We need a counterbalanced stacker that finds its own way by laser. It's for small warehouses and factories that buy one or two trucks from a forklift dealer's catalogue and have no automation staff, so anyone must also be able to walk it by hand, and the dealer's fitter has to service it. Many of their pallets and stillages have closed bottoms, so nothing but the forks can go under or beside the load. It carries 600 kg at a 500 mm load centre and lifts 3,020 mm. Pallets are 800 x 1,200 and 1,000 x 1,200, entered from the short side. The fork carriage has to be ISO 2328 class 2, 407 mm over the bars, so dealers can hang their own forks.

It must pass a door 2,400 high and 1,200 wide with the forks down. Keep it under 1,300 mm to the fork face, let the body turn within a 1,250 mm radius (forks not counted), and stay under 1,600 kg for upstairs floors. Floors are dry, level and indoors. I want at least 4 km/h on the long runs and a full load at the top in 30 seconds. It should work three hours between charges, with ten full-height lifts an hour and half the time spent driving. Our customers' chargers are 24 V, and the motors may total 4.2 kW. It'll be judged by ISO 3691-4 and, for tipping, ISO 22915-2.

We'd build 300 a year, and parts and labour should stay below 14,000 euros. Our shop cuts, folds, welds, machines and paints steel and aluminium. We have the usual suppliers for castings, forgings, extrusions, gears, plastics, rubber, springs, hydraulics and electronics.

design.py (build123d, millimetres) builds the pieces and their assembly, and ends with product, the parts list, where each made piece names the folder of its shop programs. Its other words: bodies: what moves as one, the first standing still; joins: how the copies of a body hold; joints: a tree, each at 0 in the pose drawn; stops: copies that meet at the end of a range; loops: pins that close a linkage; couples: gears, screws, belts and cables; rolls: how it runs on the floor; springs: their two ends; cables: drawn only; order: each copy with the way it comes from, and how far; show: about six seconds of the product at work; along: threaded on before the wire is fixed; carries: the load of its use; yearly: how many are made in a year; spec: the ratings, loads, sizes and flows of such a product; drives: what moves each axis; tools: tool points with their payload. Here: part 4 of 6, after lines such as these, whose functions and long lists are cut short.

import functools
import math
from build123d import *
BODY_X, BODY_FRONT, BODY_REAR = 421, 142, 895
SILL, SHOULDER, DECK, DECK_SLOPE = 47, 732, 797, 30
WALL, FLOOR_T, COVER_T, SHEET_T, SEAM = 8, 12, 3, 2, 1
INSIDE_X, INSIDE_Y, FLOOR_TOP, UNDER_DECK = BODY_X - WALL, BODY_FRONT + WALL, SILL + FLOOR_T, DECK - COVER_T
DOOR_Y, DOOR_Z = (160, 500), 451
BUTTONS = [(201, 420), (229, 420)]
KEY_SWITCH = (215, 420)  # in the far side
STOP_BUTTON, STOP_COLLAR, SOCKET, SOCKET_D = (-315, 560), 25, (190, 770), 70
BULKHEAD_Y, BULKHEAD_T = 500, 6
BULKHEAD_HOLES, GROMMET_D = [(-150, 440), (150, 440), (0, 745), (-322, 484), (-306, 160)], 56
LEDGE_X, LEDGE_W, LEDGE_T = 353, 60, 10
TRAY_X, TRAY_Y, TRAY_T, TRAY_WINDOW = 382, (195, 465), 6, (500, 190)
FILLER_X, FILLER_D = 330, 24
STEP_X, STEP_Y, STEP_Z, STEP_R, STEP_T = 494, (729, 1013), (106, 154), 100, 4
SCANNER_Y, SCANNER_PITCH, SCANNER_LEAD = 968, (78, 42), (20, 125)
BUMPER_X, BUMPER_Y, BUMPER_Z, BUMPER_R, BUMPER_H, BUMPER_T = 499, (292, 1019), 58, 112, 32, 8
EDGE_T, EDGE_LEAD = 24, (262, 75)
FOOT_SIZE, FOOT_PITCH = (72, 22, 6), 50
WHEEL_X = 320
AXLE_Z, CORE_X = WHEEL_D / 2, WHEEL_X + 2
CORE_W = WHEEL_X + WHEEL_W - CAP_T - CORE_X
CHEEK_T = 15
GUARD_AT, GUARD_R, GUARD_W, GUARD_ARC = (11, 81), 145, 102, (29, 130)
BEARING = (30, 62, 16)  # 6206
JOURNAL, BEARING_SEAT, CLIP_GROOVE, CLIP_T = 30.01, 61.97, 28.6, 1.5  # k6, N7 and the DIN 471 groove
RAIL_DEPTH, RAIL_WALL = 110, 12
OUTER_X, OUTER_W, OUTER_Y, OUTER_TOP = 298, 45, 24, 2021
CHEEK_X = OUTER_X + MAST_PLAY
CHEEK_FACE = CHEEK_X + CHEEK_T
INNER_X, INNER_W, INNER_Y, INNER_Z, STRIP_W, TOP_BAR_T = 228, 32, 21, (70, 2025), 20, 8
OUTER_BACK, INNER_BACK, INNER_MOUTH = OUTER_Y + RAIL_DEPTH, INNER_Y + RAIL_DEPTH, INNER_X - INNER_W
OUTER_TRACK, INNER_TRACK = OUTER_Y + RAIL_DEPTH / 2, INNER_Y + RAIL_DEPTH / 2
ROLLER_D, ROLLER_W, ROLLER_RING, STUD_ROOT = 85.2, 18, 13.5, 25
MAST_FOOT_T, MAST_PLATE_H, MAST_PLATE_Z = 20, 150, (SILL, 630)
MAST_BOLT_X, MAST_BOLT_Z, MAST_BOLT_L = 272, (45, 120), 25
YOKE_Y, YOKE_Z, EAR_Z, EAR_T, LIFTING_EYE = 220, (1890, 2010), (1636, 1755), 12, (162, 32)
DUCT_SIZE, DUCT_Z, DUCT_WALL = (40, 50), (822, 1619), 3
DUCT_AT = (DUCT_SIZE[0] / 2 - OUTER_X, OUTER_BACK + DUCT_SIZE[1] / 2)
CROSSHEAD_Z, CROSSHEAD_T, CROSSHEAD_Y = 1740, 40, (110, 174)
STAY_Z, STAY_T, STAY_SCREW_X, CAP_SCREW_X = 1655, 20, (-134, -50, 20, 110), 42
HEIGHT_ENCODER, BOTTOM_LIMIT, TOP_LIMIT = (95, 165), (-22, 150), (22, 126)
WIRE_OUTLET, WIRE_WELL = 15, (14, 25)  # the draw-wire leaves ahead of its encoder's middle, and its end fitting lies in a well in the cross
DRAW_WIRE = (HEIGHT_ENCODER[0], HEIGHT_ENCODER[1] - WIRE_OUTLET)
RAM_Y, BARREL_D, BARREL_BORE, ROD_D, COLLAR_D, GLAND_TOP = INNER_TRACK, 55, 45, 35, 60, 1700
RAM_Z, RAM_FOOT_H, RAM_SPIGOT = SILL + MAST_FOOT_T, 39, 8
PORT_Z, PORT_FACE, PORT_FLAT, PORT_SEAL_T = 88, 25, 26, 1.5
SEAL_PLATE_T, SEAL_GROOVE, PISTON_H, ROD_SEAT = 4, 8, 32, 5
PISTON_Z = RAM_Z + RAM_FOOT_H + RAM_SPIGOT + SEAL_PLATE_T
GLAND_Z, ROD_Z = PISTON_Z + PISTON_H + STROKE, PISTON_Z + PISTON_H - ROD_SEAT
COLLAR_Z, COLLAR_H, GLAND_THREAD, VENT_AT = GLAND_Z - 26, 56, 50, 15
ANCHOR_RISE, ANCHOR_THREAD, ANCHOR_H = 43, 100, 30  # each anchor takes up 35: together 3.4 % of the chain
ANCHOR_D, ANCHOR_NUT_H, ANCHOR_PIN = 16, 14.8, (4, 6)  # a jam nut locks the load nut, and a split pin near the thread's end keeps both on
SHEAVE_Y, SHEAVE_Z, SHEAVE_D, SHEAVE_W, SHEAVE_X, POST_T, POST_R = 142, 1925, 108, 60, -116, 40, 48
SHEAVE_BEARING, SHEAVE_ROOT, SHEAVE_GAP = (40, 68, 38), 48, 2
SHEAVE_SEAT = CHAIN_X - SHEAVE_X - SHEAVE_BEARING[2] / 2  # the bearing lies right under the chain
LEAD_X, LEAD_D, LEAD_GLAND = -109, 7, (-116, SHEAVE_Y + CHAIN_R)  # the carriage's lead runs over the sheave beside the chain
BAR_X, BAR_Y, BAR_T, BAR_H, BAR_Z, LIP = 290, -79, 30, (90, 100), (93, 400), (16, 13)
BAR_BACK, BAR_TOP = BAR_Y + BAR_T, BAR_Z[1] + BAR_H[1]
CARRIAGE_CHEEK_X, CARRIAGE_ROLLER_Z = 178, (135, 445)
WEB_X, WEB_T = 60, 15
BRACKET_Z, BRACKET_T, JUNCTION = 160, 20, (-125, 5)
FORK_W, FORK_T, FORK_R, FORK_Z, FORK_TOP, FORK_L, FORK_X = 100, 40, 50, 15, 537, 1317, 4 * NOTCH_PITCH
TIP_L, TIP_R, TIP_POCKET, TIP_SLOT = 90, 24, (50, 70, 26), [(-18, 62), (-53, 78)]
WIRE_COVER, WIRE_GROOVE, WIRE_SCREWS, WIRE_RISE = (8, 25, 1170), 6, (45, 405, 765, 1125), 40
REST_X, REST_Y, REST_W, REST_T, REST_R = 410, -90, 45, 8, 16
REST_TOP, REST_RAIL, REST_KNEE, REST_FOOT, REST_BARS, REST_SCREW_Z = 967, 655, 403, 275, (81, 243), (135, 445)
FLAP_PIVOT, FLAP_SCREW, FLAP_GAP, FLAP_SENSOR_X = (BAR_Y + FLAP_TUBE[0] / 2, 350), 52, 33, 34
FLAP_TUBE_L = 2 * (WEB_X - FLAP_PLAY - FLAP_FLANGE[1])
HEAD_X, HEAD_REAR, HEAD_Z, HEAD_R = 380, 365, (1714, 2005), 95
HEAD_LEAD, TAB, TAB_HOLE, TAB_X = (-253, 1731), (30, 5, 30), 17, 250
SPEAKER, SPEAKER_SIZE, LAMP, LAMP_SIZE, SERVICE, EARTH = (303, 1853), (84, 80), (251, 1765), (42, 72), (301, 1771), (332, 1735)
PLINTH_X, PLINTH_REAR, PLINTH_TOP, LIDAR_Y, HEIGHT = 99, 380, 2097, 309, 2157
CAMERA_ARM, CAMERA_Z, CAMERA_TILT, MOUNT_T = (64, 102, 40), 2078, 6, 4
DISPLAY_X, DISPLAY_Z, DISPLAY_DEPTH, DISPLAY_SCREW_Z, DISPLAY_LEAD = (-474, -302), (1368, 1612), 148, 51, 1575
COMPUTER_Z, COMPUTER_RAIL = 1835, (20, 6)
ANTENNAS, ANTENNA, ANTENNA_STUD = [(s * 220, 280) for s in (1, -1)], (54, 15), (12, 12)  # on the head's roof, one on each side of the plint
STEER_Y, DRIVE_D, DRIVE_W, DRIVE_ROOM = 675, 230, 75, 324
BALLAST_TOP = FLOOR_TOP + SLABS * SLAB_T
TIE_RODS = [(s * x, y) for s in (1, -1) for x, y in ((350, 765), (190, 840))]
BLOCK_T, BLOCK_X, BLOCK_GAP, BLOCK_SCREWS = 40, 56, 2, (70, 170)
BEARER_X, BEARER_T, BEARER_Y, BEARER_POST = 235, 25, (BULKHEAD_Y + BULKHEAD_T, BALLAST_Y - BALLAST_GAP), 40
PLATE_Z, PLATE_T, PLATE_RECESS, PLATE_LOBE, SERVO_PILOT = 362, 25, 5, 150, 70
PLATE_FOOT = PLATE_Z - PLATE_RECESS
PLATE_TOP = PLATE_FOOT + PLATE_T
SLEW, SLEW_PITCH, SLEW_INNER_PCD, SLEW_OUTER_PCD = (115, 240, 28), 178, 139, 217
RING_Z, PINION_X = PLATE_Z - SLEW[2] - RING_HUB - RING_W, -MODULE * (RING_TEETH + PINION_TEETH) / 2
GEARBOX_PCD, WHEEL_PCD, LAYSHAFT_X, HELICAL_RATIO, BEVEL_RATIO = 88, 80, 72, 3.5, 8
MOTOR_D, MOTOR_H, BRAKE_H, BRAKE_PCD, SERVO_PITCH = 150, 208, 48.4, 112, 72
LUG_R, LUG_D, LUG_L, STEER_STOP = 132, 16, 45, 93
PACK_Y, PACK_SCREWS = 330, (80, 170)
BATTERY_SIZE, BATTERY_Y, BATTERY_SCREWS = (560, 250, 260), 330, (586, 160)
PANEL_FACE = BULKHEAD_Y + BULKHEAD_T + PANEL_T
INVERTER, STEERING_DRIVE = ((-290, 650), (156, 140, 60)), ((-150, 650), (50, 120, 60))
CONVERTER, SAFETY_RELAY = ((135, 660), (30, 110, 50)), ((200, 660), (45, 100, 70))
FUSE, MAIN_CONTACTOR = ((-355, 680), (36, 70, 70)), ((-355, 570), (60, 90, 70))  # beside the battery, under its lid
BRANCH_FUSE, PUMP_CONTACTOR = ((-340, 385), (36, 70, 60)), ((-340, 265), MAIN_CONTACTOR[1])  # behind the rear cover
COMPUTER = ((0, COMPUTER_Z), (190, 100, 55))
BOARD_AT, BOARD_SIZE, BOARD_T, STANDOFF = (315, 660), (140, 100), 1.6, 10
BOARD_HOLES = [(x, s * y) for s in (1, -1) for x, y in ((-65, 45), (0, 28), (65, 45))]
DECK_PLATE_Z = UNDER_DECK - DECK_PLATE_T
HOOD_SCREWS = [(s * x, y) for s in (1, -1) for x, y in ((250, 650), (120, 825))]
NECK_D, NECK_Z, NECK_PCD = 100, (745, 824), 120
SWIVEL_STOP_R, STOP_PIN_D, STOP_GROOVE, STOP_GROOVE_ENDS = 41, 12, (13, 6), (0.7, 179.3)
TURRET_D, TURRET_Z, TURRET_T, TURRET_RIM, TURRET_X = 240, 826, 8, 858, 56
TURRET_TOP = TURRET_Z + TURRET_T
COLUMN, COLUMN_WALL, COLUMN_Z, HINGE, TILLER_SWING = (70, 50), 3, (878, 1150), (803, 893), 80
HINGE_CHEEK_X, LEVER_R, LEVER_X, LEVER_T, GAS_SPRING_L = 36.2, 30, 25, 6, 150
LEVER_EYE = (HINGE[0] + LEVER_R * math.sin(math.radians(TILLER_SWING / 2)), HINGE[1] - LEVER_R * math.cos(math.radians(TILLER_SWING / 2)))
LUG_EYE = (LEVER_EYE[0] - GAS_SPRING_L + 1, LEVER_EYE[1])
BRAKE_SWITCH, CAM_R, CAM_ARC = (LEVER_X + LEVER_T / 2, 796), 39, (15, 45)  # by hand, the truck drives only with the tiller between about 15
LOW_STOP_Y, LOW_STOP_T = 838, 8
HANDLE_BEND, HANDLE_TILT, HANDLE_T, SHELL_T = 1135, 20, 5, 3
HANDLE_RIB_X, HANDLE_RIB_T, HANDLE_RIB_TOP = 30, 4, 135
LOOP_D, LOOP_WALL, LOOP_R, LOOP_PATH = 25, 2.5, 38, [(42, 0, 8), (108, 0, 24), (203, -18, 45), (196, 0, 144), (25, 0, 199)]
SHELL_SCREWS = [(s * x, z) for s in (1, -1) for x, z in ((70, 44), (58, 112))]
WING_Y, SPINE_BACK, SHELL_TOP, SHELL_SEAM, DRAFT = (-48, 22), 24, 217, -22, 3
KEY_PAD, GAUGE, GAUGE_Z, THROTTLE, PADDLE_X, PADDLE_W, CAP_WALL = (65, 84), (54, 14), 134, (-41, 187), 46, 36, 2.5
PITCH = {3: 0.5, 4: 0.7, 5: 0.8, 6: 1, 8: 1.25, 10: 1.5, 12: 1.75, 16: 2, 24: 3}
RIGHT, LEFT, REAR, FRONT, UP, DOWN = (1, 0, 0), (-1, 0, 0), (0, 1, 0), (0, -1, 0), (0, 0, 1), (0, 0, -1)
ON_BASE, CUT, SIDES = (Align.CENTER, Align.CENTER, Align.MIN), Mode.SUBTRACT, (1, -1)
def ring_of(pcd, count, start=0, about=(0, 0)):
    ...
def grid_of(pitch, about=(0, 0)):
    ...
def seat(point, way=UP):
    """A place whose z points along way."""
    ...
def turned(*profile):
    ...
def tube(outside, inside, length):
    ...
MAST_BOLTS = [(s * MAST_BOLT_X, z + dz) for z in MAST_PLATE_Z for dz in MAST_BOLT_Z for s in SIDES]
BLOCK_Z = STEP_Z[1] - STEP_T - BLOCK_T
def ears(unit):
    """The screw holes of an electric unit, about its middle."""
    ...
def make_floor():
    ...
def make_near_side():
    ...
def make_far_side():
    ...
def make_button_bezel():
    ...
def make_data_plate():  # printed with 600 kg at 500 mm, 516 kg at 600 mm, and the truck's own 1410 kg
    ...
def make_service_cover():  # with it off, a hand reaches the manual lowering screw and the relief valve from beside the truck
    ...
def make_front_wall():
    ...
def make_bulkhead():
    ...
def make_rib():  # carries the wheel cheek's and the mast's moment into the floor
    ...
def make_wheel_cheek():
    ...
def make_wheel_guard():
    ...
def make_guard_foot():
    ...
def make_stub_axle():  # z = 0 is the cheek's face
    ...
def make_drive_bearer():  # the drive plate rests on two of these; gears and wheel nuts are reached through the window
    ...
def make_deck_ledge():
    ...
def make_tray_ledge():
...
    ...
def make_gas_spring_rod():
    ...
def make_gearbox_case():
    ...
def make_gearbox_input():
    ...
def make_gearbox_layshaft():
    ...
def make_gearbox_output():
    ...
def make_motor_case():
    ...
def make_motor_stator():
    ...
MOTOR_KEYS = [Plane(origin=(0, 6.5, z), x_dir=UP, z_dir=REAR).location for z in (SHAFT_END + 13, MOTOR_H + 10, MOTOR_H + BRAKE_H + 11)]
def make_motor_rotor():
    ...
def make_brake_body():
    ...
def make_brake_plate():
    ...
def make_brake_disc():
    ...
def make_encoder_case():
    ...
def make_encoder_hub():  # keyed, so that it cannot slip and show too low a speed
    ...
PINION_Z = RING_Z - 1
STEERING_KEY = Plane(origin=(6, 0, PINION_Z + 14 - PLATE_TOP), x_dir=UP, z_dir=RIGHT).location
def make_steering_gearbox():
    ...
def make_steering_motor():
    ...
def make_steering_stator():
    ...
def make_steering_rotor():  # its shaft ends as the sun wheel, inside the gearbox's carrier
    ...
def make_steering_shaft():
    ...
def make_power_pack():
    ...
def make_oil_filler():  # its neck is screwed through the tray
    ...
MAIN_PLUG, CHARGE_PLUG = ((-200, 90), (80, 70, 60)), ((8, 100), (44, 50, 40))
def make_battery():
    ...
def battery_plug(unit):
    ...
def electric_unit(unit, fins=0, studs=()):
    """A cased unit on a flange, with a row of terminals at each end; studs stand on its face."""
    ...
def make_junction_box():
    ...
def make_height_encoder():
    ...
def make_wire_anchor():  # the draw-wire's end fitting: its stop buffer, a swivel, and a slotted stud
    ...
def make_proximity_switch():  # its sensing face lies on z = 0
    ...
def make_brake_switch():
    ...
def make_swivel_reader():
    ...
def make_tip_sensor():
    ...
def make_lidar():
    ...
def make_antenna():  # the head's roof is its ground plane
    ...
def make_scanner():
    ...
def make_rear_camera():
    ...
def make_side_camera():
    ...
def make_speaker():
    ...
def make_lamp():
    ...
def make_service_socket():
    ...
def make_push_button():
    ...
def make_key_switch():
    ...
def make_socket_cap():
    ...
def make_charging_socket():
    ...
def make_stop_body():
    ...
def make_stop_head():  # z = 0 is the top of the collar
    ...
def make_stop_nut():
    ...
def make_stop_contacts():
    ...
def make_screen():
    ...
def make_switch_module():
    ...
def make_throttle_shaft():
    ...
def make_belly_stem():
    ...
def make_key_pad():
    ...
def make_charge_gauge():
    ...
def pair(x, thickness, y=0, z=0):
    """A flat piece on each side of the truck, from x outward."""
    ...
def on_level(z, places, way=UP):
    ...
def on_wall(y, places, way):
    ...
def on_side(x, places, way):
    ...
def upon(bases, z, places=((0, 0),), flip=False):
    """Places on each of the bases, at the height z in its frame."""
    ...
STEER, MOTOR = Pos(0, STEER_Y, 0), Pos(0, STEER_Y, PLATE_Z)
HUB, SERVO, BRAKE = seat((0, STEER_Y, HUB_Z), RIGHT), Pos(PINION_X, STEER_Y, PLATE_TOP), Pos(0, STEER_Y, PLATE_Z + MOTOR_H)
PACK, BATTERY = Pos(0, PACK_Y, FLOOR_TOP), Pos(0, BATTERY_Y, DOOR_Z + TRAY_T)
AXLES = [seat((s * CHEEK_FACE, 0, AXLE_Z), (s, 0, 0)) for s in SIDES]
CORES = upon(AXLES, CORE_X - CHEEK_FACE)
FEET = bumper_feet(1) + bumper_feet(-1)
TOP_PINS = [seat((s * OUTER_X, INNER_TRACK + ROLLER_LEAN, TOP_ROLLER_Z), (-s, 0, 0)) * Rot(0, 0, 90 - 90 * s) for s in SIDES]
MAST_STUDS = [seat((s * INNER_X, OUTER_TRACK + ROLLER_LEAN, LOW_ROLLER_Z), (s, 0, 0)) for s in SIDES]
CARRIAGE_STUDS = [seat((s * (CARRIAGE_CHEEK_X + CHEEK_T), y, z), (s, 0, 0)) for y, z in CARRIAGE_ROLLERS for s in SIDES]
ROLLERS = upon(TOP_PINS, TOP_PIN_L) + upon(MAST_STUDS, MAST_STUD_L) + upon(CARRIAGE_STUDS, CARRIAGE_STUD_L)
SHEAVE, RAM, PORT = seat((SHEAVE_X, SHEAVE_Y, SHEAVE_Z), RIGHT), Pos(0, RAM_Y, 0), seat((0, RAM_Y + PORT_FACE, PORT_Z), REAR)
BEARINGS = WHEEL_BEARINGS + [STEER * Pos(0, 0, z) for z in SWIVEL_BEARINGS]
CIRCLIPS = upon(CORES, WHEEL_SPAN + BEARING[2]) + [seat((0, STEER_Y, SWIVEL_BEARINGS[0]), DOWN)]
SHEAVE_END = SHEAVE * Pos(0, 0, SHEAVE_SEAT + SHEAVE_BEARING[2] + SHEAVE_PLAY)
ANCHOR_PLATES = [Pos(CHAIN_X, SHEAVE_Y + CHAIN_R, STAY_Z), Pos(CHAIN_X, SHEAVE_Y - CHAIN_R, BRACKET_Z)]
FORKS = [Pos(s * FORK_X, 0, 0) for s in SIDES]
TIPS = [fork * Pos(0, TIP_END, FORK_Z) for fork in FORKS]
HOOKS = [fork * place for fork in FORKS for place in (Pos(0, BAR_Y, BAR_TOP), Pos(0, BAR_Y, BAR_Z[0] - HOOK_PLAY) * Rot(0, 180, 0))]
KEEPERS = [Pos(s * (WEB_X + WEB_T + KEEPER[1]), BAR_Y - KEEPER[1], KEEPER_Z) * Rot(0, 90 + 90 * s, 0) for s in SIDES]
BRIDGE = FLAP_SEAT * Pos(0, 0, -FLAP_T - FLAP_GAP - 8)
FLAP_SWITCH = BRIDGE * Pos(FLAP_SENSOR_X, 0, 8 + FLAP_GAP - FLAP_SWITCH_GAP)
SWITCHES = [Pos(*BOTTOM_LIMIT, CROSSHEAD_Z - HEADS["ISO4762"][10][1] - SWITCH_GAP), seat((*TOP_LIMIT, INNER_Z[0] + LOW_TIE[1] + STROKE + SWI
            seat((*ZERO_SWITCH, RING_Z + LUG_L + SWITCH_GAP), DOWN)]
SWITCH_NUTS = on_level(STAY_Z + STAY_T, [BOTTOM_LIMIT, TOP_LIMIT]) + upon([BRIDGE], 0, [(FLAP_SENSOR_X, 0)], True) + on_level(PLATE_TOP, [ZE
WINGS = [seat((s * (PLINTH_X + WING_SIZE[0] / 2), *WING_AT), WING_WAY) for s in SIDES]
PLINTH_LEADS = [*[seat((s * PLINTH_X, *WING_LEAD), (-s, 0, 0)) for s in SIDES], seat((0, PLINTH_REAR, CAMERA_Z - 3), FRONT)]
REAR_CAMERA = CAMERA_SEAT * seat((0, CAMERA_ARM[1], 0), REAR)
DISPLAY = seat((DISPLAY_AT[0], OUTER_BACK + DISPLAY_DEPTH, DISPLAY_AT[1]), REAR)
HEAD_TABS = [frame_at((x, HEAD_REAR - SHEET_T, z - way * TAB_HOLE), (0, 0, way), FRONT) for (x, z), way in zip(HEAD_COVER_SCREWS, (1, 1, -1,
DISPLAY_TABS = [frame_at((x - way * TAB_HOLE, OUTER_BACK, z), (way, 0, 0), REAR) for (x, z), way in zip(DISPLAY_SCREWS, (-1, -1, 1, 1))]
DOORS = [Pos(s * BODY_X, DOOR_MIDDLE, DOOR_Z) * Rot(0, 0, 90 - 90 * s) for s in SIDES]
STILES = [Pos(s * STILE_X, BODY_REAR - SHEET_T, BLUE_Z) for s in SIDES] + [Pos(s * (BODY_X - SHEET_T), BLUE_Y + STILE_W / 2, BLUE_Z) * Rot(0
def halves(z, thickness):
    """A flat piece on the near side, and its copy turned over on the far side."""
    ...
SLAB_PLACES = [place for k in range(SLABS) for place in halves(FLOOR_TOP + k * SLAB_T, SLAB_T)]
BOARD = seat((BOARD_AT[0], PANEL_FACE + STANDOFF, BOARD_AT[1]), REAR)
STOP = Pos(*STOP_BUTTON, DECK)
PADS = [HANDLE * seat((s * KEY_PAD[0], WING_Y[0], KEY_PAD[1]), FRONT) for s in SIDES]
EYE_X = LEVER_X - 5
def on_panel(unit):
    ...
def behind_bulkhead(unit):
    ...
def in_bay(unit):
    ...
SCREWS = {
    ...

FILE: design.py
    "Cover screw": ("ISO7380 M6x10", on_wall(BODY_REAR, BLUE_SCREWS, REAR)),
}
SHELL_SCREW_PLACES = [HANDLE * place for place in on_wall(SHELL_SEAM + SHELL_T, SHELL_SCREWS, REAR)]


def screws(name):
    size, places = SCREWS[name]
    return copies(screw(size), places)


def copies(piece, places):
    return [piece.moved(place) for place in places]


if __name__ == "__main__":
    assembly = Compound(children=[
        Pos(0, 0, SILL) * make_floor(),  # Floor-1
        Pos() * make_near_side(),  # Near side-1
        Pos() * make_far_side(),  # Far side-1
        Pos(0, INSIDE_Y, 0) * make_front_wall(),  # Front wall-1
        Pos(0, BULKHEAD_Y + BULKHEAD_T, 0) * make_bulkhead(),  # Bulkhead-1
        *copies(make_rib(), pair(CHEEK_X, CHEEK_T)),  # Rib
        *copies(make_drive_bearer(), pair(BEARER_X, BEARER_T)),  # Drive bearer
        *copies(make_deck_ledge(), on_level(DECK_PLATE_Z, DECK_LEDGES)),  # Deck ledge
        *copies(make_wheel_cheek(), pair(CHEEK_X, CHEEK_T)),  # Wheel cheek
        *copies(make_wheel_guard(), pair(CHEEK_FACE, GUARD_W, *GUARD_AT)),  # Wheel guard
        *copies(make_guard_foot(), pair(CHEEK_FACE, BODY_X - CHEEK_FACE, BODY_FRONT, SILL)),  # Guard foot
        *copies(make_stub_axle(), AXLES),  # Stub axle
        *copies(make_tray_ledge(), [Pos(0, 0, DOOR_Z - LEDGE_T), Pos(0, 0, DOOR_Z) * Rot(0, 180, 0)]),  # Tray ledge
        *copies(make_lid_ledge(), [Pos(0, y, UNDER_DECK) for _, y in LID_SCREWS[::2]]),  # Lid ledge
        *copies(make_cover_stile(), STILES),  # Cover stile
        Pos(0, 0, STEP_Z[1] - STEP_T) * make_step_plate(),  # Step plate-1
        Pos(0, 0, STEP_Z[0]) * make_step_skirt(),  # Step skirt-1
        Pos(0, SCANNER_Y, STEP_Z[1] - STEP_T) * make_scanner(),  # Scanner-1
        Pos(0, 0, BUMPER_Z) * make_bumper(),  # Bumper-1
        *copies(make_bumper_foot(), FEET),  # Bumper foot
        *copies(make_side_arm(), upon(FEET[::2], FOOT_SIZE[2])),  # Side arm
        *copies(make_corner_arm(), upon(FEET[1::2], FOOT_SIZE[2])),  # Corner arm
        Pos(0, 0, BUMPER_Z) * make_safety_edge(),  # Safety edge-1
        *copies(make_wheel_core(), CORES),  # Wheel core
        *copies(make_load_tyre(), upon(CORES, WHEEL_X - CORE_X)),  # Load tyre
        *copies(make_hub_cap(), upon(CORES, CORE_W)),  # Hub cap
        *copies(race(*BEARING, 44, False), BEARINGS),  # Bearing inner ring
        *copies(race(*BEARING, 44, True), BEARINGS),  # Bearing outer ring
        *copies(make_bearing_spacer(), upon(BEARINGS[::2], BEARING[2])),  # Bearing spacer
        *copies(circlip(CLIP_GROOVE, CLIP_T, 3.5, 5, 4, 4.2, 2), CIRCLIPS),  # Circlip

        Pos() * make_battery_lid(),  # Battery lid-1
        Pos() * make_deck_strip(),  # Deck strip-1
        Pos() * make_hood(),  # Hood-1
        Pos() * make_rear_cover(),  # Rear cover-1
        *copies(make_side_panel(), DOORS),  # Side panel
        Pos(-BODY_X - SHEET_T, 0, 0) * make_service_cover(),  # Service cover-1
        Pos(0, 0, DOOR_Z) * make_battery_tray(),  # Battery tray-1
        BATTERY * make_battery(),  # Battery-1
        BATTERY * Pos(*MAIN_PLUG[0], BATTERY_SIZE[2]) * battery_plug(MAIN_PLUG),  # Battery plug-1
        BATTERY * Pos(*CHARGE_PLUG[0], BATTERY_SIZE[2]) * battery_plug(CHARGE_PLUG),  # Charge plug-1
        PACK * make_power_pack(),  # Power pack-1
        Pos(FILLER_X, PACK_Y, DOOR_Z + TRAY_T) * make_oil_filler(),  # Oil filler-1
        Pos(0, PANEL_FACE, 0) * make_power_panel(),  # Power panel-1
        Pos(0, PANEL_FACE, 0) * make_control_panel(),  # Control panel-1
        on_panel(INVERTER) * electric_unit(INVERTER, 9, [(x, -40) for x in (24, 42, 60)]),  # Traction inverter-1
        on_panel(STEERING_DRIVE) * electric_unit(STEERING_DRIVE, 0, [(-15, 20)]),  # Steering drive-1
        on_panel(CONVERTER) * electric_unit(CONVERTER, 2),  # Converter-1
        on_panel(SAFETY_RELAY) * electric_unit(SAFETY_RELAY),  # Safety relay-1
        in_bay(FUSE) * electric_unit(FUSE),  # Main fuse-1
        behind_bulkhead(BRANCH_FUSE) * electric_unit(BRANCH_FUSE),  # Branch fuse-1
        *copies(electric_unit(MAIN_CONTACTOR, 0, [(0, 0)]), [in_bay(MAIN_CONTACTOR), behind_bulkhead(PUMP_CONTACTOR)]),  # Contactor
        BOARD * make_vehicle_board(),  # Vehicle board-1
        *copies(make_standoff(), upon([BOARD], -STANDOFF, BOARD_HOLES)),  # Standoff
        *copies(grommet(GROMMET_D, BULKHEAD_T), on_wall(BULKHEAD_Y, BULKHEAD_HOLES, REAR)),  # Grommet
        seat((HEAD_LEAD[0], YOKE_Y + COVER_T, HEAD_LEAD[1]), FRONT) * grommet(24, EAR_T + COVER_T),  # Head grommet-1
        seat((-OUTER_X, DUCT_AT[1], DISPLAY_LEAD), RIGHT) * grommet(16, DUCT_WALL),  # Duct grommet-1
        *copies(grommet(12, SHEET_T), [*PLINTH_LEADS, seat((DISPLAY_X[1], DUCT_AT[1], DISPLAY_LEAD), LEFT)]),  # Sheet grommet
        seat((SCANNER_LEAD[0], BODY_REAR, SCANNER_LEAD[1]), FRONT) * grommet(14, WALL),  # Scanner grommet-1
        seat((BODY_X, *EDGE_LEAD), LEFT) * grommet(12, WALL),  # Edge grommet-1
        Pos(BODY_X, 0, 0) * make_button_bezel(),  # Button bezel-1
        Pos(BODY_X, 0, 0) * make_data_plate(),  # Data plate-1
        *copies(make_push_button(), on_side(BODY_X + SHEET_T, BUTTONS, RIGHT)),  # Push button
        seat((-BODY_X, *KEY_SWITCH), LEFT) * make_key_switch(),  # Key switch-1
        *copies(nut(19, 22, 3), on_side(INSIDE_X, BUTTONS, LEFT) + on_side(-INSIDE_X, [KEY_SWITCH], RIGHT)),  # Button nut
        STOP * make_stop_body(),  # Stop body-1
        STOP * Pos(0, 0, STOP_COLLAR) * make_stop_head(),  # Stop head-1
        STOP * Pos(0, 0, 2 - COVER_T) * make_stop_nut(),  # Stop nut-1
        STOP * make_stop_contacts(),  # Stop contacts-1
        Pos(*SOCKET, DECK_PLATE_Z) * make_charging_socket(),  # Charging socket-1
        Pos(*SOCKET, DECK_PLATE_Z - 8) * make_socket_cap(),  # Socket cap-1

        Pos(OUTER_X, OUTER_TRACK, SILL) * make_near_rail(),  # Near rail-1
        Pos(-OUTER_X, OUTER_TRACK, SILL) * make_far_rail(),  # Far rail-1
        Pos(0, 0, SILL) * make_mast_foot(),  # Mast foot-1
        *copies(make_mast_plate(), [Pos(0, BODY_FRONT, z) for z in MAST_PLATE_Z]),  # Mast plate
        Pos(0, 0, YOKE_Z[0]) * make_yoke(),  # Yoke-1
        *copies(make_mast_ear(), pair(OUTER_X, EAR_T)),  # Mast ear
        Pos(0, YOKE_Y, 0) * make_cross_plate(),  # Cross plate-1
        Pos(*DUCT_AT, DUCT_Z[0]) * make_cable_duct(),  # Cable duct-1
        *copies(make_mast_bolt(), on_wall(BODY_FRONT, MAST_BOLTS, REAR)),  # Mast bolt
        *copies(tube(24, 13, 2.5), on_wall(INSIDE_Y, MAST_BOLTS, REAR)),  # Mast washer
        *copies(nut(12, 18, 10.8), on_wall(INSIDE_Y + 2.5, MAST_BOLTS, REAR)),  # Mast nut
        *copies(make_top_pin(), TOP_PINS),  # Top pin
        *copies(race(BEARING[0], 0, ROLLER_RING, 46, False), ROLLERS),  # Roller ring
        *copies(make_roller_tyre(), ROLLERS),  # Roller
        *copies(make_thrust_plug(), upon(ROLLERS, THRUST_FOOT)),  # Thrust plug
        Pos(0, 0, STAY_Z) * make_stay(),  # Stay-1
        Pos(0, RAM_Y, STAY_Z) * make_stay_cap(),  # Stay cap-1
        Pos(*LEAD_GLAND, STAY_Z + STAY_T) * make_cable_gland(),  # Lead gland-1
        Pos(*HEIGHT_ENCODER, STAY_Z + STAY_T) * make_height_encoder(),  # Height encoder-1
        *copies(make_proximity_switch(), SWITCHES),  # Proximity switch
        *copies(nut(12, 17, 4), SWITCH_NUTS),  # Switch nut
        *copies(make_chain_anchor(), upon(ANCHOR_PLATES, STAY_T + ANCHOR_RISE)),  # Chain anchor
        *copies(nut(ANCHOR_D, 24, ANCHOR_NUT_H), upon(ANCHOR_PLATES, 0, flip=True)),  # Anchor nut
        *copies(nut(ANCHOR_D, 24, 8), upon(ANCHOR_PLATES, STAY_T)),  # Lock nut
        *copies(nut(ANCHOR_D, 24, 8), upon(ANCHOR_PLATES, -ANCHOR_NUT_H, flip=True)),  # Jam nut
        *copies(make_split_pin(), [place * seat((0, ANCHOR_D / 2, STAY_T + ANCHOR_RISE - ANCHOR_THREAD + ANCHOR_PIN[1]), REAR) for place in ANCHOR_PLATES]),  # Split pin

        RAM * Pos(0, 0, RAM_Z) * make_ram_foot(),  # Cylinder foot-1
        RAM * Pos(0, 0, RAM_Z + RAM_FOOT_H) * make_barrel(),  # Cylinder barrel-1
        RAM * Pos(0, 0, COLLAR_Z) * make_ram_collar(),  # Cylinder collar-1
        RAM * Pos(0, 0, GLAND_Z) * make_gland(),  # Gland-1
        seat((0, RAM_Y - COLLAR_D / 2, COLLAR_Z + VENT_AT), FRONT) * make_breather(),  # Breather-1
        RAM * Pos(0, 0, GLAND_TOP - 5) * make_wiper(),  # Wiper-1
        RAM * Pos(0, 0, ROD_Z) * make_piston_rod(),  # Piston rod-1
        RAM * Pos(0, 0, PISTON_Z) * make_piston(),  # Piston-1
        RAM * Pos(0, 0, ROD_Z - 1) * make_o_ring(),  # O-ring-1
        seat((0, RAM_Y, PISTON_Z + SEAL_GROOVE), DOWN) * make_piston_seal(),  # Piston seal-1
        RAM * Pos(0, 0, PISTON_Z - SEAL_PLATE_T) * make_seal_plate(),  # Seal plate-1
        PORT * tube(20, 16.2, PORT_SEAL_T),  # Port seal-1
        PORT * Pos(0, 0, PORT_SEAL_T) * make_burst_valve(),  # Burst valve-1

        Pos(INNER_X, INNER_TRACK, INNER_Z[0]) * make_near_inner_rail(),  # Near inner rail-1
        Pos(-INNER_X, INNER_TRACK, INNER_Z[0]) * make_far_inner_rail(),  # Far inner rail-1
        *copies(make_track_strip(), [Pos(x, y, INNER_Z[0]) for x, y in grid_of((2 * INNER_X + STRIP_W, RAIL_DEPTH - RAIL_WALL), (0, INNER_TRACK))]),  # Track strip
        Pos(0, INNER_TRACK, INNER_Z[1]) * make_top_bar(),  # Top bar-1
        Pos(0, INNER_BACK, INNER_Z[0]) * make_low_tie(),  # Low tie-1
        Pos(0, 0, CROSSHEAD_Z) * make_crosshead(),  # Crosshead-1
        Pos(*DRAW_WIRE, CROSSHEAD_Z) * make_wire_anchor(),  # Wire anchor-1
        Pos(*DRAW_WIRE, CROSSHEAD_Z + CROSSHEAD_T) * nut(6, 10, 5.2),  # Wire nut-1

        Pos(SHEAVE_X - SHEAVE_GAP - POST_T, SHEAVE_Y, SHEAVE_Z) * make_sheave_post(),  # Sheave post-1
        SHEAVE * Pos(0, 0, -SHEAVE_GAP) * make_sheave_pin(),  # Sheave pin-1
        SHEAVE * make_sheave(),  # Sheave-1
        SHEAVE * Pos(0, 0, SHEAVE_SEAT) * race(*SHEAVE_BEARING, 53, False),  # Sheave inner ring-1
        SHEAVE * Pos(0, 0, SHEAVE_SEAT) * race(*SHEAVE_BEARING, 53, True),  # Sheave outer ring-1
        SHEAVE_END * tube(50, 10.5, 4),  # Sheave washer-1
        *copies(make_mast_stud(), MAST_STUDS),  # Mast stud

        Pos(0, BAR_Y, BAR_TOP) * make_upper_bar(),  # Upper bar-1
        Pos(0, BAR_Y, BAR_Z[0]) * Rot(0, 180, 0) * make_lower_bar(),  # Lower bar-1
        *copies(make_carriage_cheek(), pair(CARRIAGE_CHEEK_X, CHEEK_T)),  # Carriage cheek
        *copies(make_carriage_stud(), CARRIAGE_STUDS),  # Carriage stud
        *copies(make_carriage_web(), pair(WEB_X, WEB_T, BAR_Y, WEB_Z)),  # Carriage web
        Pos(0, 0, BRACKET_Z) * make_anchor_bracket(),  # Anchor bracket-1
        Pos(*JUNCTION, BRACKET_Z + BRACKET_T) * make_junction_box(),  # Junction box-1
        *copies(make_fork(), FORKS),  # Fork
        *copies(make_fork_hook(), HOOKS),  # Fork hook
        *copies(make_fork_tip(), TIPS),  # Fork tip
        *copies(make_tip_sensor(), upon(TIPS, TIP_POCKET[2])),  # Tip sensor
        *copies(make_wire_cover(), [fork * Pos(WIRE_COVER[0] - FORK_W / 2, WIRE_Y, WIRE_Z) for fork in FORKS]),  # Wire cover
        Pos(0, REST_Y, 0) * make_backrest_frame(),  # Backrest frame-1
        Pos(0, REST_Y, REST_RAIL) * make_backrest_rail(),  # Backrest rail-1
        *copies(make_backrest_bar(), [Pos(s * x, REST_Y, REST_RAIL + REST_T / 2) for x in REST_BARS for s in SIDES]),  # Backrest bar
        *copies(make_backrest_leg(), pair(BAR_X, REST_T, REST_Y)),  # Backrest leg
        Pos() * make_flap(),  # Pallet flap-1
        seat((-FLAP_TUBE_L / 2, *FLAP_PIVOT), RIGHT) * make_flap_tube(),  # Flap tube-1
        *copies(make_flap_bush(), [seat((s * FLAP_TUBE_L / 2, *FLAP_PIVOT), (s, 0, 0)) for s in SIDES]),  # Flap bush
        seat((0, *FLAP_PIVOT), RIGHT) * make_flap_pin(),  # Flap pin-1
        *copies(make_flap_keeper(), KEEPERS),  # Flap keeper
        BRIDGE * make_flap_bridge(),  # Flap bridge-1
        BRIDGE * Pos(0, 0, 8) * make_flap_spring(),  # Flap spring-1
        BRIDGE * Rot(180, 0, 0) * nut(8, 13, 4),  # Flap nut-1
        FLAP_SWITCH * make_proximity_switch(),  # Flap switch-1

        Pos(0, YOKE_Y, 0) * make_head_shell(),  # Head shell-1
        Pos(0, YOKE_Y + COVER_T, 0) * make_head_front(),  # Head front-1
        Pos(0, YOKE_Y, HEAD_Z[0]) * make_head_floor(),  # Head floor-1
        Pos(0, HEAD_REAR, 0) * make_head_cover(),  # Head cover-1
        *copies(make_cover_tab(), HEAD_TABS + DISPLAY_TABS),  # Cover tab
        Pos(0, PLINTH_Y, PLINTH_TOP) * make_plinth(),  # Plinth-1
        *copies(make_camera_arm(), [CAMERA_SEAT * place for place in pair(CAMERA_ARM[0] / 2 - MOUNT_T, MOUNT_T)]),  # Camera arm
        REAR_CAMERA * Pos(0, 0, -MOUNT_T) * make_camera_plate(),  # Camera plate-1
        *copies(make_camera_wing(), WINGS),  # Camera wing
        Pos(0, LIDAR_Y, PLINTH_TOP) * make_lidar(),  # Lidar-1
        *copies(make_antenna(), on_level(HEAD_Z[1], ANTENNAS)),  # Antenna
        *copies(nut(12, 17, 4), on_level(HEAD_Z[1] - SHEET_T, ANTENNAS, DOWN)),  # Antenna nut
        REAR_CAMERA * make_rear_camera(),  # Rear camera-1
        *copies(make_side_camera(), upon(WINGS, MOUNT_T)),  # Side camera
        seat((HEAD_X, *SPEAKER), RIGHT) * make_speaker(),  # Speaker-1
        *copies(make_lamp(), [seat((s * HEAD_X, *LAMP), (s, 0, 0)) for s in SIDES]),  # Lamp
        seat((HEAD_X, *SERVICE), RIGHT) * make_service_socket(),  # Service socket-1
        seat((HEAD_X - SHEET_T, *SERVICE), LEFT) * nut(32, 36, 5),  # Socket nut-1
        seat((HEAD_X - SHEET_T, *EARTH), LEFT) * nut(5, 8, 4.7),  # Earth nut-1
        *copies(make_computer_rail(), [Pos(x, YOKE_Y + COVER_T, COMPUTER_Z) for x, _ in ears(COMPUTER)[::2]]),  # Computer rail
        seat((0, COMPUTER_Y, COMPUTER_Z), REAR) * electric_unit(COMPUTER, 12),  # Computer-1
        Pos(0, OUTER_BACK, 0) * make_display_plate(),  # Display plate-1
        DISPLAY * make_display_box(),  # Display box-1
        DISPLAY * make_screen(),  # Screen-1

        *copies(make_ballast_slab(), SLAB_PLACES),  # Ballast slab
        *copies(make_ballast_block(), halves(BLOCK_Z, BLOCK_T)),  # Ballast block
        *copies(rod(16, TIE_ROD_L), on_level(SILL + TIE_ROD_L, TIE_RODS)),  # Tie rod
        *copies(tube(30, 17, 3), on_level(BALLAST_TOP, TIE_RODS)),  # Tie washer
        *copies(nut(16, 24, 14.8), on_level(BALLAST_TOP + 3, TIE_RODS)),  # Tie nut
        *copies(dowel(10, 40), on_level(PLATE_FOOT - 22, BEARER_DOWELS)),  # Bearer dowel
        *copies(rod(12, PILLAR_STUD_L), on_level(PLATE_FOOT - 22 + PILLAR_STUD_L, PILLARS)),  # Pillar stud
        *copies(make_pillar(), on_level(PLATE_TOP, PILLARS)),  # Pillar
        Pos(0, 0, PLATE_FOOT) * make_drive_plate(),  # Drive plate-1
        *copies(dowel(LUG_D, LUG_L), [Pos(*ZERO_SWITCH, RING_Z), *on_level(PLATE_TOP - LUG_L, STEER_STOPS)]),  # Steering stop
        MOTOR * Pos(0, 0, -SLEW[2]) * make_slewing_outer_ring(),  # Slewing outer ring-1
        MOTOR * Pos(0, 0, -SLEW[2]) * make_slewing_inner_ring(),  # Slewing inner ring-1
        STEER * Pos(0, 0, RING_Z) * make_ring_gear(),  # Ring gear-1
        STEER * make_gearbox_case(),  # Gearbox case-1
        STEER * make_gearbox_input(),  # Gearbox input-1
        STEER * Pos(LAYSHAFT_X, 0, 0) * make_gearbox_layshaft(),  # Gearbox layshaft-1
        HUB * make_gearbox_output(),  # Gearbox output-1
        HUB * make_drive_wheel(),  # Drive wheel-1
        *copies(nut(12, 18, 10.8), upon([HUB], 6, ring_of(WHEEL_PCD, 5), True)),  # Wheel nut
        MOTOR * make_motor_case(),  # Traction motor case-1
        MOTOR * make_motor_stator(),  # Traction stator-1
        MOTOR * make_motor_rotor(),  # Traction rotor-1
        *copies(make_key(), [*[MOTOR * place for place in MOTOR_KEYS], SERVO * STEERING_KEY]),  # Key
        BRAKE * make_brake_body(),  # Brake body-1
        BRAKE * make_brake_plate(),  # Brake plate-1
        BRAKE * make_brake_disc(),  # Brake disc-1
        BRAKE * Pos(0, 0, BRAKE_H) * make_encoder_case(),  # Motor encoder-1
        BRAKE * Pos(0, 0, BRAKE_H) * make_encoder_hub(),  # Encoder hub-1
        SERVO * make_steering_gearbox(),  # Steering gearbox-1
        SERVO * make_steering_motor(),  # Steering motor-1
        SERVO * make_steering_stator(),  # Steering stator-1
        SERVO * make_steering_rotor(),  # Steering rotor-1
        SERVO * make_steering_shaft(),  # Steering shaft-1
        Pos(PINION_X, STEER_Y, PINION_Z) * make_pinion(),  # Pinion-1
        Pos(PINION_X, STEER_Y, PINION_Z - 2) * tube(24, 8.4, 2),  # Pinion washer-1

        Pos(0, 0, DECK_PLATE_Z) * make_deck_plate(),  # Deck plate-1
        STEER * Pos(0, 0, NECK_Z[0]) * make_swivel_housing(),  # Swivel housing-1
        STEER * Pos(0, 0, TURRET_Z) * make_spindle(),  # Spindle-1
        STEER * Pos(0, 0, NECK_Z[0] - 17) * tube(51, 30.05, 10),  # Magnet ring-1
        STEER * Pos(0, -40, NECK_Z[0]) * make_swivel_reader(),  # Swivel reader-1
        STEER * Pos(0, 0, TURRET_Z) * make_turret_base(),  # Turret base-1
        STEER * Pos(0, SWIVEL_STOP_R, TURRET_Z - 6.5) * make_stop_pin(),  # Stop pin-1
        *copies(make_hinge_cheek(), pair(HINGE_CHEEK_X, TURRET_T)),  # Hinge cheek
        Pos(0, HINGE[0] - COLUMN[1] / 2, HINGE[1] + 17) * make_upright_stop(),  # Upright stop-1
        Pos(0, LOW_STOP_Y, TURRET_TOP) * make_low_stop(),  # Low stop-1
        Pos(LEVER_X, LUG_EYE[0], TURRET_TOP) * make_spring_lug(),  # Spring lug-1
        Pos(*BRAKE_SWITCH, TURRET_TOP) * make_brake_switch(),  # Brake switch-1
        STEER * make_turret_cover(),  # Turret cover-1
        Pos(0, HINGE[0], COLUMN_Z[0]) * make_column(),  # Column-1
        seat((-COLUMN[0] / 2, *HINGE), RIGHT) * make_hinge_boss(),  # Hinge boss-1
        *copies(turned((12.08, -11), (14.08, -11), (14.08, 0), (20, 0), (20, 1), (12.08, 1)), [seat((s * COLUMN[0] / 2, *HINGE), (s, 0, 0)) for s in SIDES]),  # Hinge bush
        seat((0, *HINGE), RIGHT) * make_hinge_pin(),  # Hinge pin-1
        *copies(circlip(11.5, 1, 1.8, 3.3, 3.4, 3.3, 1.7), [seat((s * HINGE_GRIP / 2, *HINGE), (s, 0, 0)) for s in SIDES]),  # Hinge circlip
        Pos(LEVER_X, *HINGE) * make_spring_lever(),  # Spring lever-1
        seat((EYE_X, *LUG_EYE), REAR) * make_gas_spring_tube(),  # Gas spring tube-1
        seat((EYE_X, *LEVER_EYE), REAR) * make_gas_spring_rod(),  # Gas spring rod-1
        *copies(make_shoulder_screw(), on_side(LEVER_X - 10, [LUG_EYE, LEVER_EYE], LEFT)),  # Shoulder screw
        HANDLE * make_handle_plate(),  # Handle plate-1
        *copies(make_handle_rib(), pair(HANDLE_RIB_X, HANDLE_RIB_T, HINGE[0] + COLUMN[1] / 2, HANDLE_BEND)),  # Handle rib
        HANDLE * make_near_loop(),  # Near loop-1
        HANDLE * make_far_loop(),  # Far loop-1
        HANDLE * make_front_shell(),  # Front shell-1
        HANDLE * make_rear_shell(),  # Rear shell-1
        HANDLE * make_switch_module(),  # Switch module-1
        HANDLE * Pos(0, *THROTTLE) * make_throttle_shaft(),  # Throttle shaft-1
        HANDLE * make_belly_stem(),  # Belly stem-1
        *copies(make_paddle(), [HANDLE * seat((s * PADDLE_X, *THROTTLE), (s, 0, 0)) for s in SIDES]),  # Paddle
        HANDLE * Pos(0, 0, SHELL_TOP + BELLY_GAP) * make_belly_button(),  # Belly button-1
        *copies(make_key_pad(), PADS),  # Key pad
        HANDLE * seat((0, -77, GAUGE_Z), FRONT) * make_charge_gauge(),  # Charge gauge-1
        *copies(make_shell_screw(), SHELL_SCREW_PLACES),  # Shell screw

        *screws("Bumper screw"),  # Bumper screw
        *screws("Hub screw"),  # Hub screw
        *screws("Scanner screw"),  # Scanner screw
        *screws("Block screw"),  # Block screw
        *screws("Bezel screw"),  # Bezel screw
        *screws("Thrust screw"),  # Thrust screw
        *screws("Pin screw"),  # Pin screw
        *screws("Stay screw"),  # Stay screw
        *screws("Cap screw"),  # Cap screw
        *screws("Encoder screw"),  # Encoder screw
        *screws("Piston screw"),  # Piston screw
        *screws("Rod screw"),  # Rod screw
        *screws("Target screw"),  # Target screw
        *screws("Sheave screw"),  # Sheave screw
        *screws("Junction screw"),  # Junction screw
        *screws("Flap screw"),  # Flap screw
        *screws("Keeper screw"),  # Keeper screw
        *screws("Tip screw"),  # Tip screw
        *screws("Wire screw"),  # Wire screw
        *screws("Fork lock"),  # Fork lock
        *screws("Backrest screw"),  # Backrest screw
        *screws("Head bolt"),  # Head bolt
        *screws("Head screw"),  # Head screw
        *screws("Earth screw"),  # Earth screw
        *screws("Computer screw"),  # Computer screw
        *screws("Lidar screw"),  # Lidar screw
        *screws("Speaker screw"),  # Speaker screw
        *screws("Lamp screw"),  # Lamp screw
        *screws("Camera screw"),  # Camera screw
        *screws("Wing screw"),  # Wing screw
        *screws("Screen screw"),  # Screen screw
        *screws("Display screw"),  # Display screw
        *screws("Slewing screw"),  # Slewing screw
        *screws("Gear screw"),  # Gear screw
        *screws("Gearbox screw"),  # Gearbox screw
        *screws("Motor screw"),  # Motor screw
        *screws("Brake screw"),  # Brake screw
        *screws("Servo screw"),  # Servo screw
        *screws("Pinion screw"),  # Pinion screw
        *screws("Bearer screw"),  # Bearer screw
        *screws("Pack screw"),  # Pack screw
        *screws("Contactor screw"),  # Contactor screw
        *screws("Unit screw"),  # Unit screw
        *screws("Board screw"),  # Board screw
        *screws("Panel screw"),  # Panel screw
        *screws("Tray screw"),  # Tray screw
        *screws("Door screw"),  # Door screw
        *screws("Battery screw"),  # Battery screw
        *screws("Deck screw"),  # Deck screw
        *screws("Housing screw"),  # Housing screw
        *screws("Reader screw"),  # Reader screw
        *screws("Socket screw"),  # Socket screw
        *screws("Switch screw"),  # Switch screw
        *screws("Turret screw"),  # Turret screw
        *screws("Module screw"),  # Module screw
        *screws("Pad screw"),  # Pad screw
        *screws("Strip screw"),  # Strip screw
        *copies(tube(18, 6.4, 1.6), on_level(DECK, HOOD_SCREWS)),  # Hood washer
        *screws("Hood screw"),  # Hood screw
        *screws("Lid screw"),  # Lid screw
        *screws("Service screw"),  # Service screw
        *screws("Cover screw"),  # Cover screw
    ])


# ---------------------------------------------------------------- Product
BLACK, BLUE, YELLOW, GREY = "#1d1d1f paint", "#0528b4 paint", "#e2b420 plastic", "#58585c plastic"
S235, S355, DC01, C45, CRMO = "mild steel S235", "structural steel S355", "steel DC01", "steel C45", "alloy steel 42CrMo4"
MADE = {
    (S235, BLACK): """Floor, Near side, Far side, Front wall, Bulkhead, Guard foot, Wheel guard, Tray ledge, Lid ledge, Cover stile, Step plate, Step skirt, Bumper foot, Computer rail, Camera arm,
        Hub cap, Battery tray, Cable duct, Stay cap, Backrest frame, Backrest rail, Backrest bar, Backrest leg, Flap tube, Cover tab, Display plate, Ballast slab, Ballast block, Deck plate,
        Camera plate, Camera wing, Upright stop, Low stop, Spring lug, Hinge boss, Spring lever, Near loop, Far loop, Deck ledge, Flap keeper""",
    (S355, BLACK): """Rib, Wheel cheek, Stub axle, Near rail, Far rail, Mast foot, Mast plate, Yoke, Mast ear, Cross plate, Stay, Near inner rail, Far inner rail, Track strip, Top bar, Low tie, Crosshead,
        Sheave post, Sheave pin, Mast stud, Cylinder foot, Cylinder barrel, Cylinder collar, Upper bar, Lower bar, Carriage cheek, Carriage stud, Carriage web, Anchor bracket, Flap bridge,
        Fork hook, Fork tip, Drive plate, Spindle, Turret base, Stop pin, Hinge cheek, Column, Handle plate, Handle rib, Bumper, Side arm, Corner arm, Drive bearer""",
    (DC01, BLACK): "Battery lid, Deck strip, Side panel, Pallet flap, Head shell, Head front, Head floor, Head cover, Plinth, Display box, Button bezel, Service cover",
    (DC01, BLUE): "Rear cover",
    (CRMO, BLACK): "Fork",
    (C45, "blackened steel"): "Top pin, Sheave, Ring gear, Pinion, Swivel housing",
    (C45, "zinc steel"): "Flap pin, Hinge pin, Pillar",
    ("cast iron", BLACK): "Wheel core",
    ("cast iron", "bright steel"): "Gland, Piston",
    (S235, "steel"): "Seal plate, Bearing spacer",
    ("phosphor bronze", "bronze"): "Thrust plug",
    ("hardened shaft steel", "chrome"): "Piston rod",
    ("spring steel", "spring steel"): "Flap spring",
    ("aluminium 6061-T6", "aluminium"): "Power panel, Control panel, Data plate",
    ("aluminium 6063-T6", "black anodised aluminium"): "Wire cover",
    ("ABS", "#1d1d1f plastic"): "Hood, Turret cover",
    ("ABS", GREY): "Front shell, Rear shell",
    ("ABS", "#0528b4 plastic"): "Paddle, Belly button",
    ("FR4", "green"): "Vehicle board",
}
pieces = {name.strip(): {"folder": name.strip().lower().replace(" ", "_"), "material": material, "finish": finish} for (material, finish), names in MADE.items() for name in names.split(",")}


def thread(d, start, end, male=False, pitch=None):
    return {"male": male, "d": d, "pitch": pitch or PITCH[d], "from": list(start), "to": list(end)}


def tapped(d, places, z0, z1, about=(0, 0)):
    return [thread(d, (x - about[0], y - about[1], z0), (x - about[0], y - about[1], z1)) for x, y in places]


def buy(name, *parts, material="mild steel S235"):
    """A bought unit; each of its parts is (piece, finish, grams) or (piece, finish, grams, threads)."""
    for piece, finish, grams, *threads in parts:
        pieces[piece] = {"bought": name, "material": material, "finish": finish, "grams": grams, **({"threads": threads[0]} if threads else {})}


DARK, STEEL, ALLOY = "#151515 plastic", "ground steel", "aluminium"
pieces["Gland"]["threads"] = [thread(GLAND_THREAD, (0, 0, GLAND_NOSE), (0, 0, GLAND_SEAT - GLAND_RELIEF), True, 1.5)]
pieces["Cylinder collar"]["threads"] = [thread(GLAND_THREAD, (0, 0, COLLAR_H), (0, 0, 40), False, 1.5)]
pieces["Pillar"]["threads"] = [thread(12, (0, 0, 0), (0, 0, 28))]
pieces["Battery tray"]["threads"] = [thread(FILLER_D, (FILLER_X, PACK_Y, 0), (FILLER_X, PACK_Y, TRAY_T), False, 1.5)]
for name, places, thickness in (("Stay", [BOTTOM_LIMIT, TOP_LIMIT], STAY_T), ("Flap bridge", [(FLAP_SENSOR_X, 0)], 8), ("Drive plate", [ZERO_SWITCH], PLATE_T)):
    pieces[name]["threads"] = [thread(12, (x, y, 0), (x, y, thickness), False, 1) for x, y in places]
pieces["Stay"]["threads"].append(thread(16, (*LEAD_GLAND, 0), (*LEAD_GLAND, STAY_T), False, 1.5))
for name, (size, _) in SCREWS.items():
    pieces[name] = {"bought": size, "finish": "zinc steel" if name in ("Hub screw", "Flap screw", "Sheave screw") else "blackened steel"}
for name, size in {"Tie rod": f"ROD M16x{TIE_ROD_L}", "Mast washer": "ISO7089 M12", "Anchor nut": "ISO4032 M16", "Lock nut": "ISO4035 M16", "Jam nut": "ISO4035 M16", "Wheel nut": "ISO4032 M12", "Earth nut": "ISO4032 M5",
                   "Flap nut": "ISO4035 M8", "Wire nut": "ISO4032 M6", "Lead gland": "GLAND M16", "O-ring": "ORING 15x2.5", "Shell screw": "TAPPING 4.2x19", "Tie washer": "ISO7089 M16", "Tie nut": "ISO4032 M16", "Mast nut": "ISO4032 M12",
                   "Pillar stud": f"ROD M12x{PILLAR_STUD_L}", "Bearer dowel": "ISO2338 10x40", "Steering stop": f"ISO2338 {LUG_D}x{LUG_L}"}.items():
    pieces[name] = {"bought": size}
buy("threaded weld stud ISO 13918 RD M12 x 25, 4.8", ("Mast bolt", "steel", 22, [thread(12, (0, 0, 4), (0, 0, MAST_BOLT_L), True)]))
buy("ball bearing 6206-2RS C3 30 x 62 x 16, static 11.2 kN", ("Bearing inner ring", STEEL, 80), ("Bearing outer ring", STEEL, 120), material="bearing steel")
buy("sealed two-row roller bearing for sheaves NNF 5008 40 x 68 x 38, static 116 kN", ("Sheave inner ring", STEEL, 250), ("Sheave outer ring", STEEL, 300), material="bearing steel")
buy("mast roller bearing 30 x 85.2 x 18, static 45 kN", ("Roller ring", STEEL, 110), ("Roller", STEEL, 540), material="bearing steel")
buy("bolted crossed roller bearing 115 x 240 x 28, static 135 kN", ("Slewing outer ring", STEEL, 3900), ("Slewing inner ring", STEEL, 2900, tapped(8, ring_of(SLEW_INNER_PCD, 12), SLEW[2], 0)), material="bearing steel")
buy("shaft circlip DIN 471 30 x 1.5, groove 28.6 x 1.6", ("Circlip", "blackened steel", 3.3), material="spring steel")
buy("shaft circlip DIN 471 12 x 1, groove 11.5 x 1.1", ("Hinge circlip", "blackened steel", 0.5), material="spring steel")
buy("parallel key DIN6885 A 6 x 6 x 20, steel C45", ("Key", "steel", 5), material=C45)
buy("end washer 10.5 x 50 x 4", ("Sheave washer", "blackened steel", 59))
buy("large or penny washer ISO7093 M8, 24 x 2, zinc steel", ("Pinion washer", "zinc steel", 6))
buy("large or penny washer ISO7093 M6, 18 x 1.6, blackened steel", ("Hood washer", "blackened steel", 2.8))
buy("shoulder screw 8 x 10, M6, 12.9", ("Shoulder screw", "blackened steel", 10, [thread(6, (0, 0, -10), (0, 0, -16), True)]))
buy("male-female hexagon standoff M3 x 10 + 6, 5.5 across flats, brass", ("Standoff", "brass", 2, [thread(3, (0, 0, 0), (0, 0, -6), True), thread(3, (0, 0, 10), (0, 0, 4))]), material="brass")
buy("flanged plain bush 12 x 14 x 12, flange 20, plastic", ("Hinge bush", "grey plastic", 1), material="acetal (POM)")
buy("flanged sintered bush 8 x 12 x 12, flange 16 x 2", ("Flap bush", "bronze", 6.1), material="sintered bronze SINT-A50, oil-soaked")
buy("gas spring with eyes 8/18, stroke 40, length 150, 600 N", ("Gas spring tube", "black paint", 75), ("Gas spring rod", "chrome", 35))
buy("safety edge 32 x 24, self-adhesive rubber profile with a contact strip and 8.2 kOhm end resistor, 24 V", ("Safety edge", "black rubber", 1000), material="rubber EPDM")
for name, size, grams in (("Grommet", "56 x 48 x 6", 9), ("Head grommet", "24 x 20 x 15", 4), ("Duct grommet", "16 x 12 x 3", 1), ("Sheet grommet", "12 x 8 x 2", 0.7), ("Scanner grommet", "14 x 10 x 8", 1.4),
                          ("Edge grommet", "12 x 8 x 8", 1.2)):
    buy(f"rubber grommet {size}", (name, "black rubber", grams), material="rubber")
buy("press-on polyurethane tyre 210 x 85 x 135 on a steel band, 1200 kg", ("Load tyre", YELLOW, 2900), material="polyurethane 93 shore a")
buy("polyurethane drive wheel 230 x 75, five holes on 80, 1120 kg", ("Drive wheel", "#30302c plastic", 6500), material="cast iron")
buy("hydraulic rod seal 35 x 45 x 7, polyurethane u-cup, 400 bar", ("Piston seal", "blue", 4.2), material="polyurethane 93 shore a")
buy("rod wiper 35 x 43 x 5/7, metal cased", ("Wiper", "black rubber", 9), material="rubber NBR")
buy("sintered breather M5", ("Breather", "brass", 2, [thread(5, (0, 0, 0), (0, 0, -5), True)]), material="brass")
buy("sealing ring DIN 7603 A 16 x 20 x 1.5, annealed copper", ("Port seal", "copper", 1.5), material="copper")
buy("hose burst valve M16 x 1.5, 25 l/min, 350 bar", ("Burst valve", "zinc steel", 70, [thread(16, (0, 0, 0), (0, 0, -12), True, 1.5)]))
buy("leaf chain anchor M16 for BL488, 89 kN, drilled for a split pin", ("Chain anchor", "blackened steel", 325, [thread(ANCHOR_D, (0, 0, -1), (0, 0, -ANCHOR_THREAD), True)]), material=CRMO)
buy("opened split pin ISO1234 4 x 25, in 16 mm pin, zinc-plated steel", ("Split pin", "zinc steel", 2.9))
pieces["Split pin"]["set"] = True
buy("drive gearbox, helical and bevel, 28:1, taper roller bearings, 1120 kg on the wheel", ("Gearbox case", "grey paint", 9500, tapped(10, ring_of(GEARBOX_PCD, 6), RING_Z, RING_Z - 20)), ("Gearbox input", STEEL, 420),
    ("Gearbox layshaft", STEEL, 1900), ("Gearbox output", STEEL, 3300, [thread(12, (x, y, 20), (x, y, -9), True) for x, y in ring_of(WHEEL_PCD, 5)]), material="cast iron")
buy("AC traction motor 24 V 1.6 kW, 5 N m at 3000 rpm, 12.5 N m peak", ("Traction motor case", ALLOY, 4600, tapped(6, ring_of(BRAKE_PCD, 3, 90), MOTOR_H, MOTOR_H - 14)), ("Traction stator", "copper", 6200), ("Traction rotor", STEEL, 4600))
buy("spring-applied brake 16 N m, 24 V, bore 20, 128 x 48.4", ("Brake body", "zinc steel", 1718), ("Brake plate", "nitrided grey steel", 626), ("Brake disc", "black linings", 255))
buy("hollow shaft safety encoder PL d, 1024 lines, two independent channels and an output for the inverter, bore 20 with keyway", ("Motor encoder", DARK, 190), ("Encoder hub", STEEL, 60), material="aluminium")
buy("steering servo motor 24 V 400 W, 1.27 N m, absolute encoder, with planetary gearbox 35:1", ("Steering gearbox", ALLOY, 2300), ("Steering motor", "black paint", 480),
    ("Steering stator", "copper", 560), ("Steering rotor", STEEL, 360), ("Steering shaft", STEEL, 600, [thread(8, (0, 0, PINION_Z + 0.5 - PLATE_TOP), (0, 0, PINION_Z + 18.5 - PLATE_TOP))]))
buy("hydraulic power pack 24 V 2.2 kW, gear pump 3.7 cm3, relief valve 125 bar, check valve, normally closed holding valve and proportional lowering valve in series, manual emergency lowering screw, "
    "flow limiter 12 l/min, pressure sensor, 4.5 l tank", ("Power pack", "#6a6c70 paint", 20700), material="aluminium")
buy("oil filler neck M24 x 1.5 with breather cap and hose tail", ("Oil filler", DARK, 40, [thread(FILLER_D, (0, 0, 0), (0, 0, -12), True, 1.5)]), material="PA6")
buy("lithium iron phosphate battery 24 V 150 Ah in a steel case, with BMS on CAN, protection, thermistors, 400 A fuse, a charge port with 100 A fuse and contactor, and its 320 A and 80 A plugs",
    ("Battery", "#2c2c2e paint", 44200), ("Battery plug", DARK, 600), ("Charge plug", DARK, 200))
buy("AC motor inverter 24 V 200 A, key input with precharge, CAN, safe torque off", ("Traction inverter", ALLOY, 1700), material="aluminium")
buy("servo drive 24 V 50 A peak, key input with precharge, CAN, safe torque off", ("Steering drive", "black paint", 450), material="aluminium")
buy("buck-boost converter 24 V to 24 V, 240 W, common minus, fused, with enable input", ("Converter", ALLOY, 300), material="aluminium")

buy("programmable safety relay 24 V, PL e, 20 safe inputs, safety edge input, two-channel encoder input with safe speed and direction, 8 safe outputs 2 A, 3 NO 6 A, contactor monitoring",
    ("Safety relay", "yellow plastic", 360), material="PA6")
buy("fuse holder with 300 A main fuse and 15 A control fuse, 32 V", ("Main fuse", DARK, 220), material="PA6")
buy("fuse holder with 150 A pump fuse and 40 A steering fuse, 32 V", ("Branch fuse", DARK, 160), material="PA6")
buy("DC contactor 24 V coil 0.5 A, 300 A, with mirror contact", ("Contactor", DARK, 800), material="PA6")
buy("fanless navigation computer 24 V 35 W, 5 x Ethernet, CAN, WLAN on two antenna sockets", ("Computer", ALLOY, 1400), material="aluminium")
buy("low-profile WLAN antenna 2.4 and 5 GHz, 54 x 15, M12 x 1 brass stud with its nut, coaxial lead", ("Antenna", DARK, 45, [thread(12, (0, 0, 0), (0, 0, -ANTENNA_STUD[1]), True, 1)]),
    ("Antenna nut", "nickel", 3, [thread(12, (0, 0, 0), (0, 0, 4), False, 1)]), material="PC")
buy("navigation lidar 360 degrees, 24 V 8 W, Ethernet", ("Lidar", "#0528b4 plastic", 260, tapped(4, LIDAR_SCREWS, 0, 8)), material="aluminium")
buy("safety laser scanner 24 V 4 W, two OSSD outputs, field sets switched by two complementary inputs", ("Scanner", DARK, 460, tapped(5, grid_of(SCANNER_PITCH), 0, -10)), material="aluminium")
buy("depth camera 24 V 3 W, Ethernet", ("Rear camera", ALLOY, 90), material="aluminium")
buy("time-of-flight obstacle camera 24 V 6 W, Ethernet", ("Side camera", "#262628 plastic", 280, tapped(4, WING_SCREWS, 0, 9)), material="aluminium")
buy("voice alarm speaker 24 V 5 W, brass inserts", ("Speaker", "#606062 plastic", 190, tapped(4, SPEAKER_SCREWS, 0, 6.5, SPEAKER)), material="ABS")
buy("oval LED signal lamp 24 V 2 W, brass inserts", ("Lamp", "#7c7c7e plastic", 30, tapped(4, LAMP_SCREWS, 0, 6.5, LAMP)), material="PC")
buy("touch screen 7 inch, 24 V 7 W, brass inserts", ("Screen", DARK, 520, tapped(4, SCREEN_SCREWS, 0, 6.5)), material="ABS")
buy("Ethernet service socket M32", ("Service socket", "#080808 plastic", 28, [thread(32, (0, 0, 0), (0, 0, -24), True, 1.5)]), material="PA6")
buy("panel nut M32 x 1.5", ("Socket nut", DARK, 4, [thread(32, (0, 0, 0), (0, 0, 5), False, 1.5)]), material="PA6")
buy("piezo push button 19 mm, latching or momentary, 24 V 0.2 A", ("Push button", "stainless steel", 22, [thread(19, (0, 0, 0), (0, 0, -20), True, 1)]), material="stainless steel 304")
buy("key switch 19 mm, automatic or manual, two changeover contacts, 24 V", ("Key switch", "stainless steel", 35, [thread(19, (0, 0, 0), (0, 0, -20), True, 1)]), material="stainless steel 304")
buy("panel nut M19 x 1", ("Button nut", "stainless steel", 3, [thread(19, (0, 0, 0), (0, 0, 3), False, 1)]), material="stainless steel 304")
buy("raised emergency stop 22 mm on a 25 mm collar, 40 mm head, twist release, 2 NC", ("Stop body", DARK, 14, [thread(22, (0, 0, -13), (0, 0, -0.5), True, 1.5)]), ("Stop head", "red plastic", 14),
    ("Stop nut", "grey plastic", 4, [thread(22, (0, 0, -8), (0, 0, -2), False, 1.5)]), ("Stop contacts", "grey plastic", 28), material="PA6")
buy("recessed charging socket 2 poles, 80 A, finger-safe, with pilot contact and sealing cap", ("Charging socket", "#080808 plastic", 190), ("Socket cap", "#080808 plastic", 18), material="PA6")
buy("draw-wire encoder 2 m, absolute, 24 V, CAN", ("Height encoder", ALLOY, 330), material="aluminium")
buy("draw-wire end fitting with stop buffer, swivel and M6 stud", ("Wire anchor", "stainless steel", 13, [thread(6, (0, 0, WIRE_WELL[1] - 1), (0, 0, CROSSHEAD_T + 10), True)]), material="stainless steel 304")
buy("inductive proximity switch M12 x 1, flush, 4 mm range, 24 V", ("Proximity switch", "nickel", 30, [thread(12, (0, 0, -0.5), (0, 0, -62), True, 1)]), material="brass")
buy("inductive proximity switch M12 x 1, non-flush, 8 mm range, 24 V", ("Flap switch", "nickel", 30, [thread(12, (0, 0, -0.5), (0, 0, -62), True, 1)]), material="brass")
buy("panel nut M12 x 1", ("Switch nut", "nickel", 3, [thread(12, (0, 0, 0), (0, 0, 4), False, 1)]), material="brass")
buy("inductive block switch, 4 mm range, 24 V", ("Brake switch", "orange plastic", 20), material="PA6")
buy("magnetic encoder ring 30 x 51 x 10, absolute", ("Magnet ring", "steel", 95))
buy("magnetic encoder reader, absolute, 24 V", ("Swivel reader", DARK, 25), material="PA6")
buy("fork tip sensor, photoelectric with feeler, 24 V", ("Tip sensor", "#4a4a4c plastic", 70), material="PA6")
buy("sensor junction box, 4 sockets for M8 plugs", ("Junction box", DARK, 90), material="PA6")
buy("tiller switch module 24 V, self-centring Hall throttle and sprung belly contact, CAN, brass inserts",
    ("Switch module", DARK, 100, [thread(4, (x, LOOP_D / 2, z), (x, LOOP_D / 2 - 11, z)) for x, z in MODULE_SCREWS]), ("Throttle shaft", "zinc steel", 55), ("Belly stem", DARK, 11), material="PA6")
buy("sealed key pad, 2 keys, 24 V, brass inserts", ("Key pad", DARK, 16, tapped(3, PAD_SCREWS, 0, 4, KEY_PAD)), material="PA6")
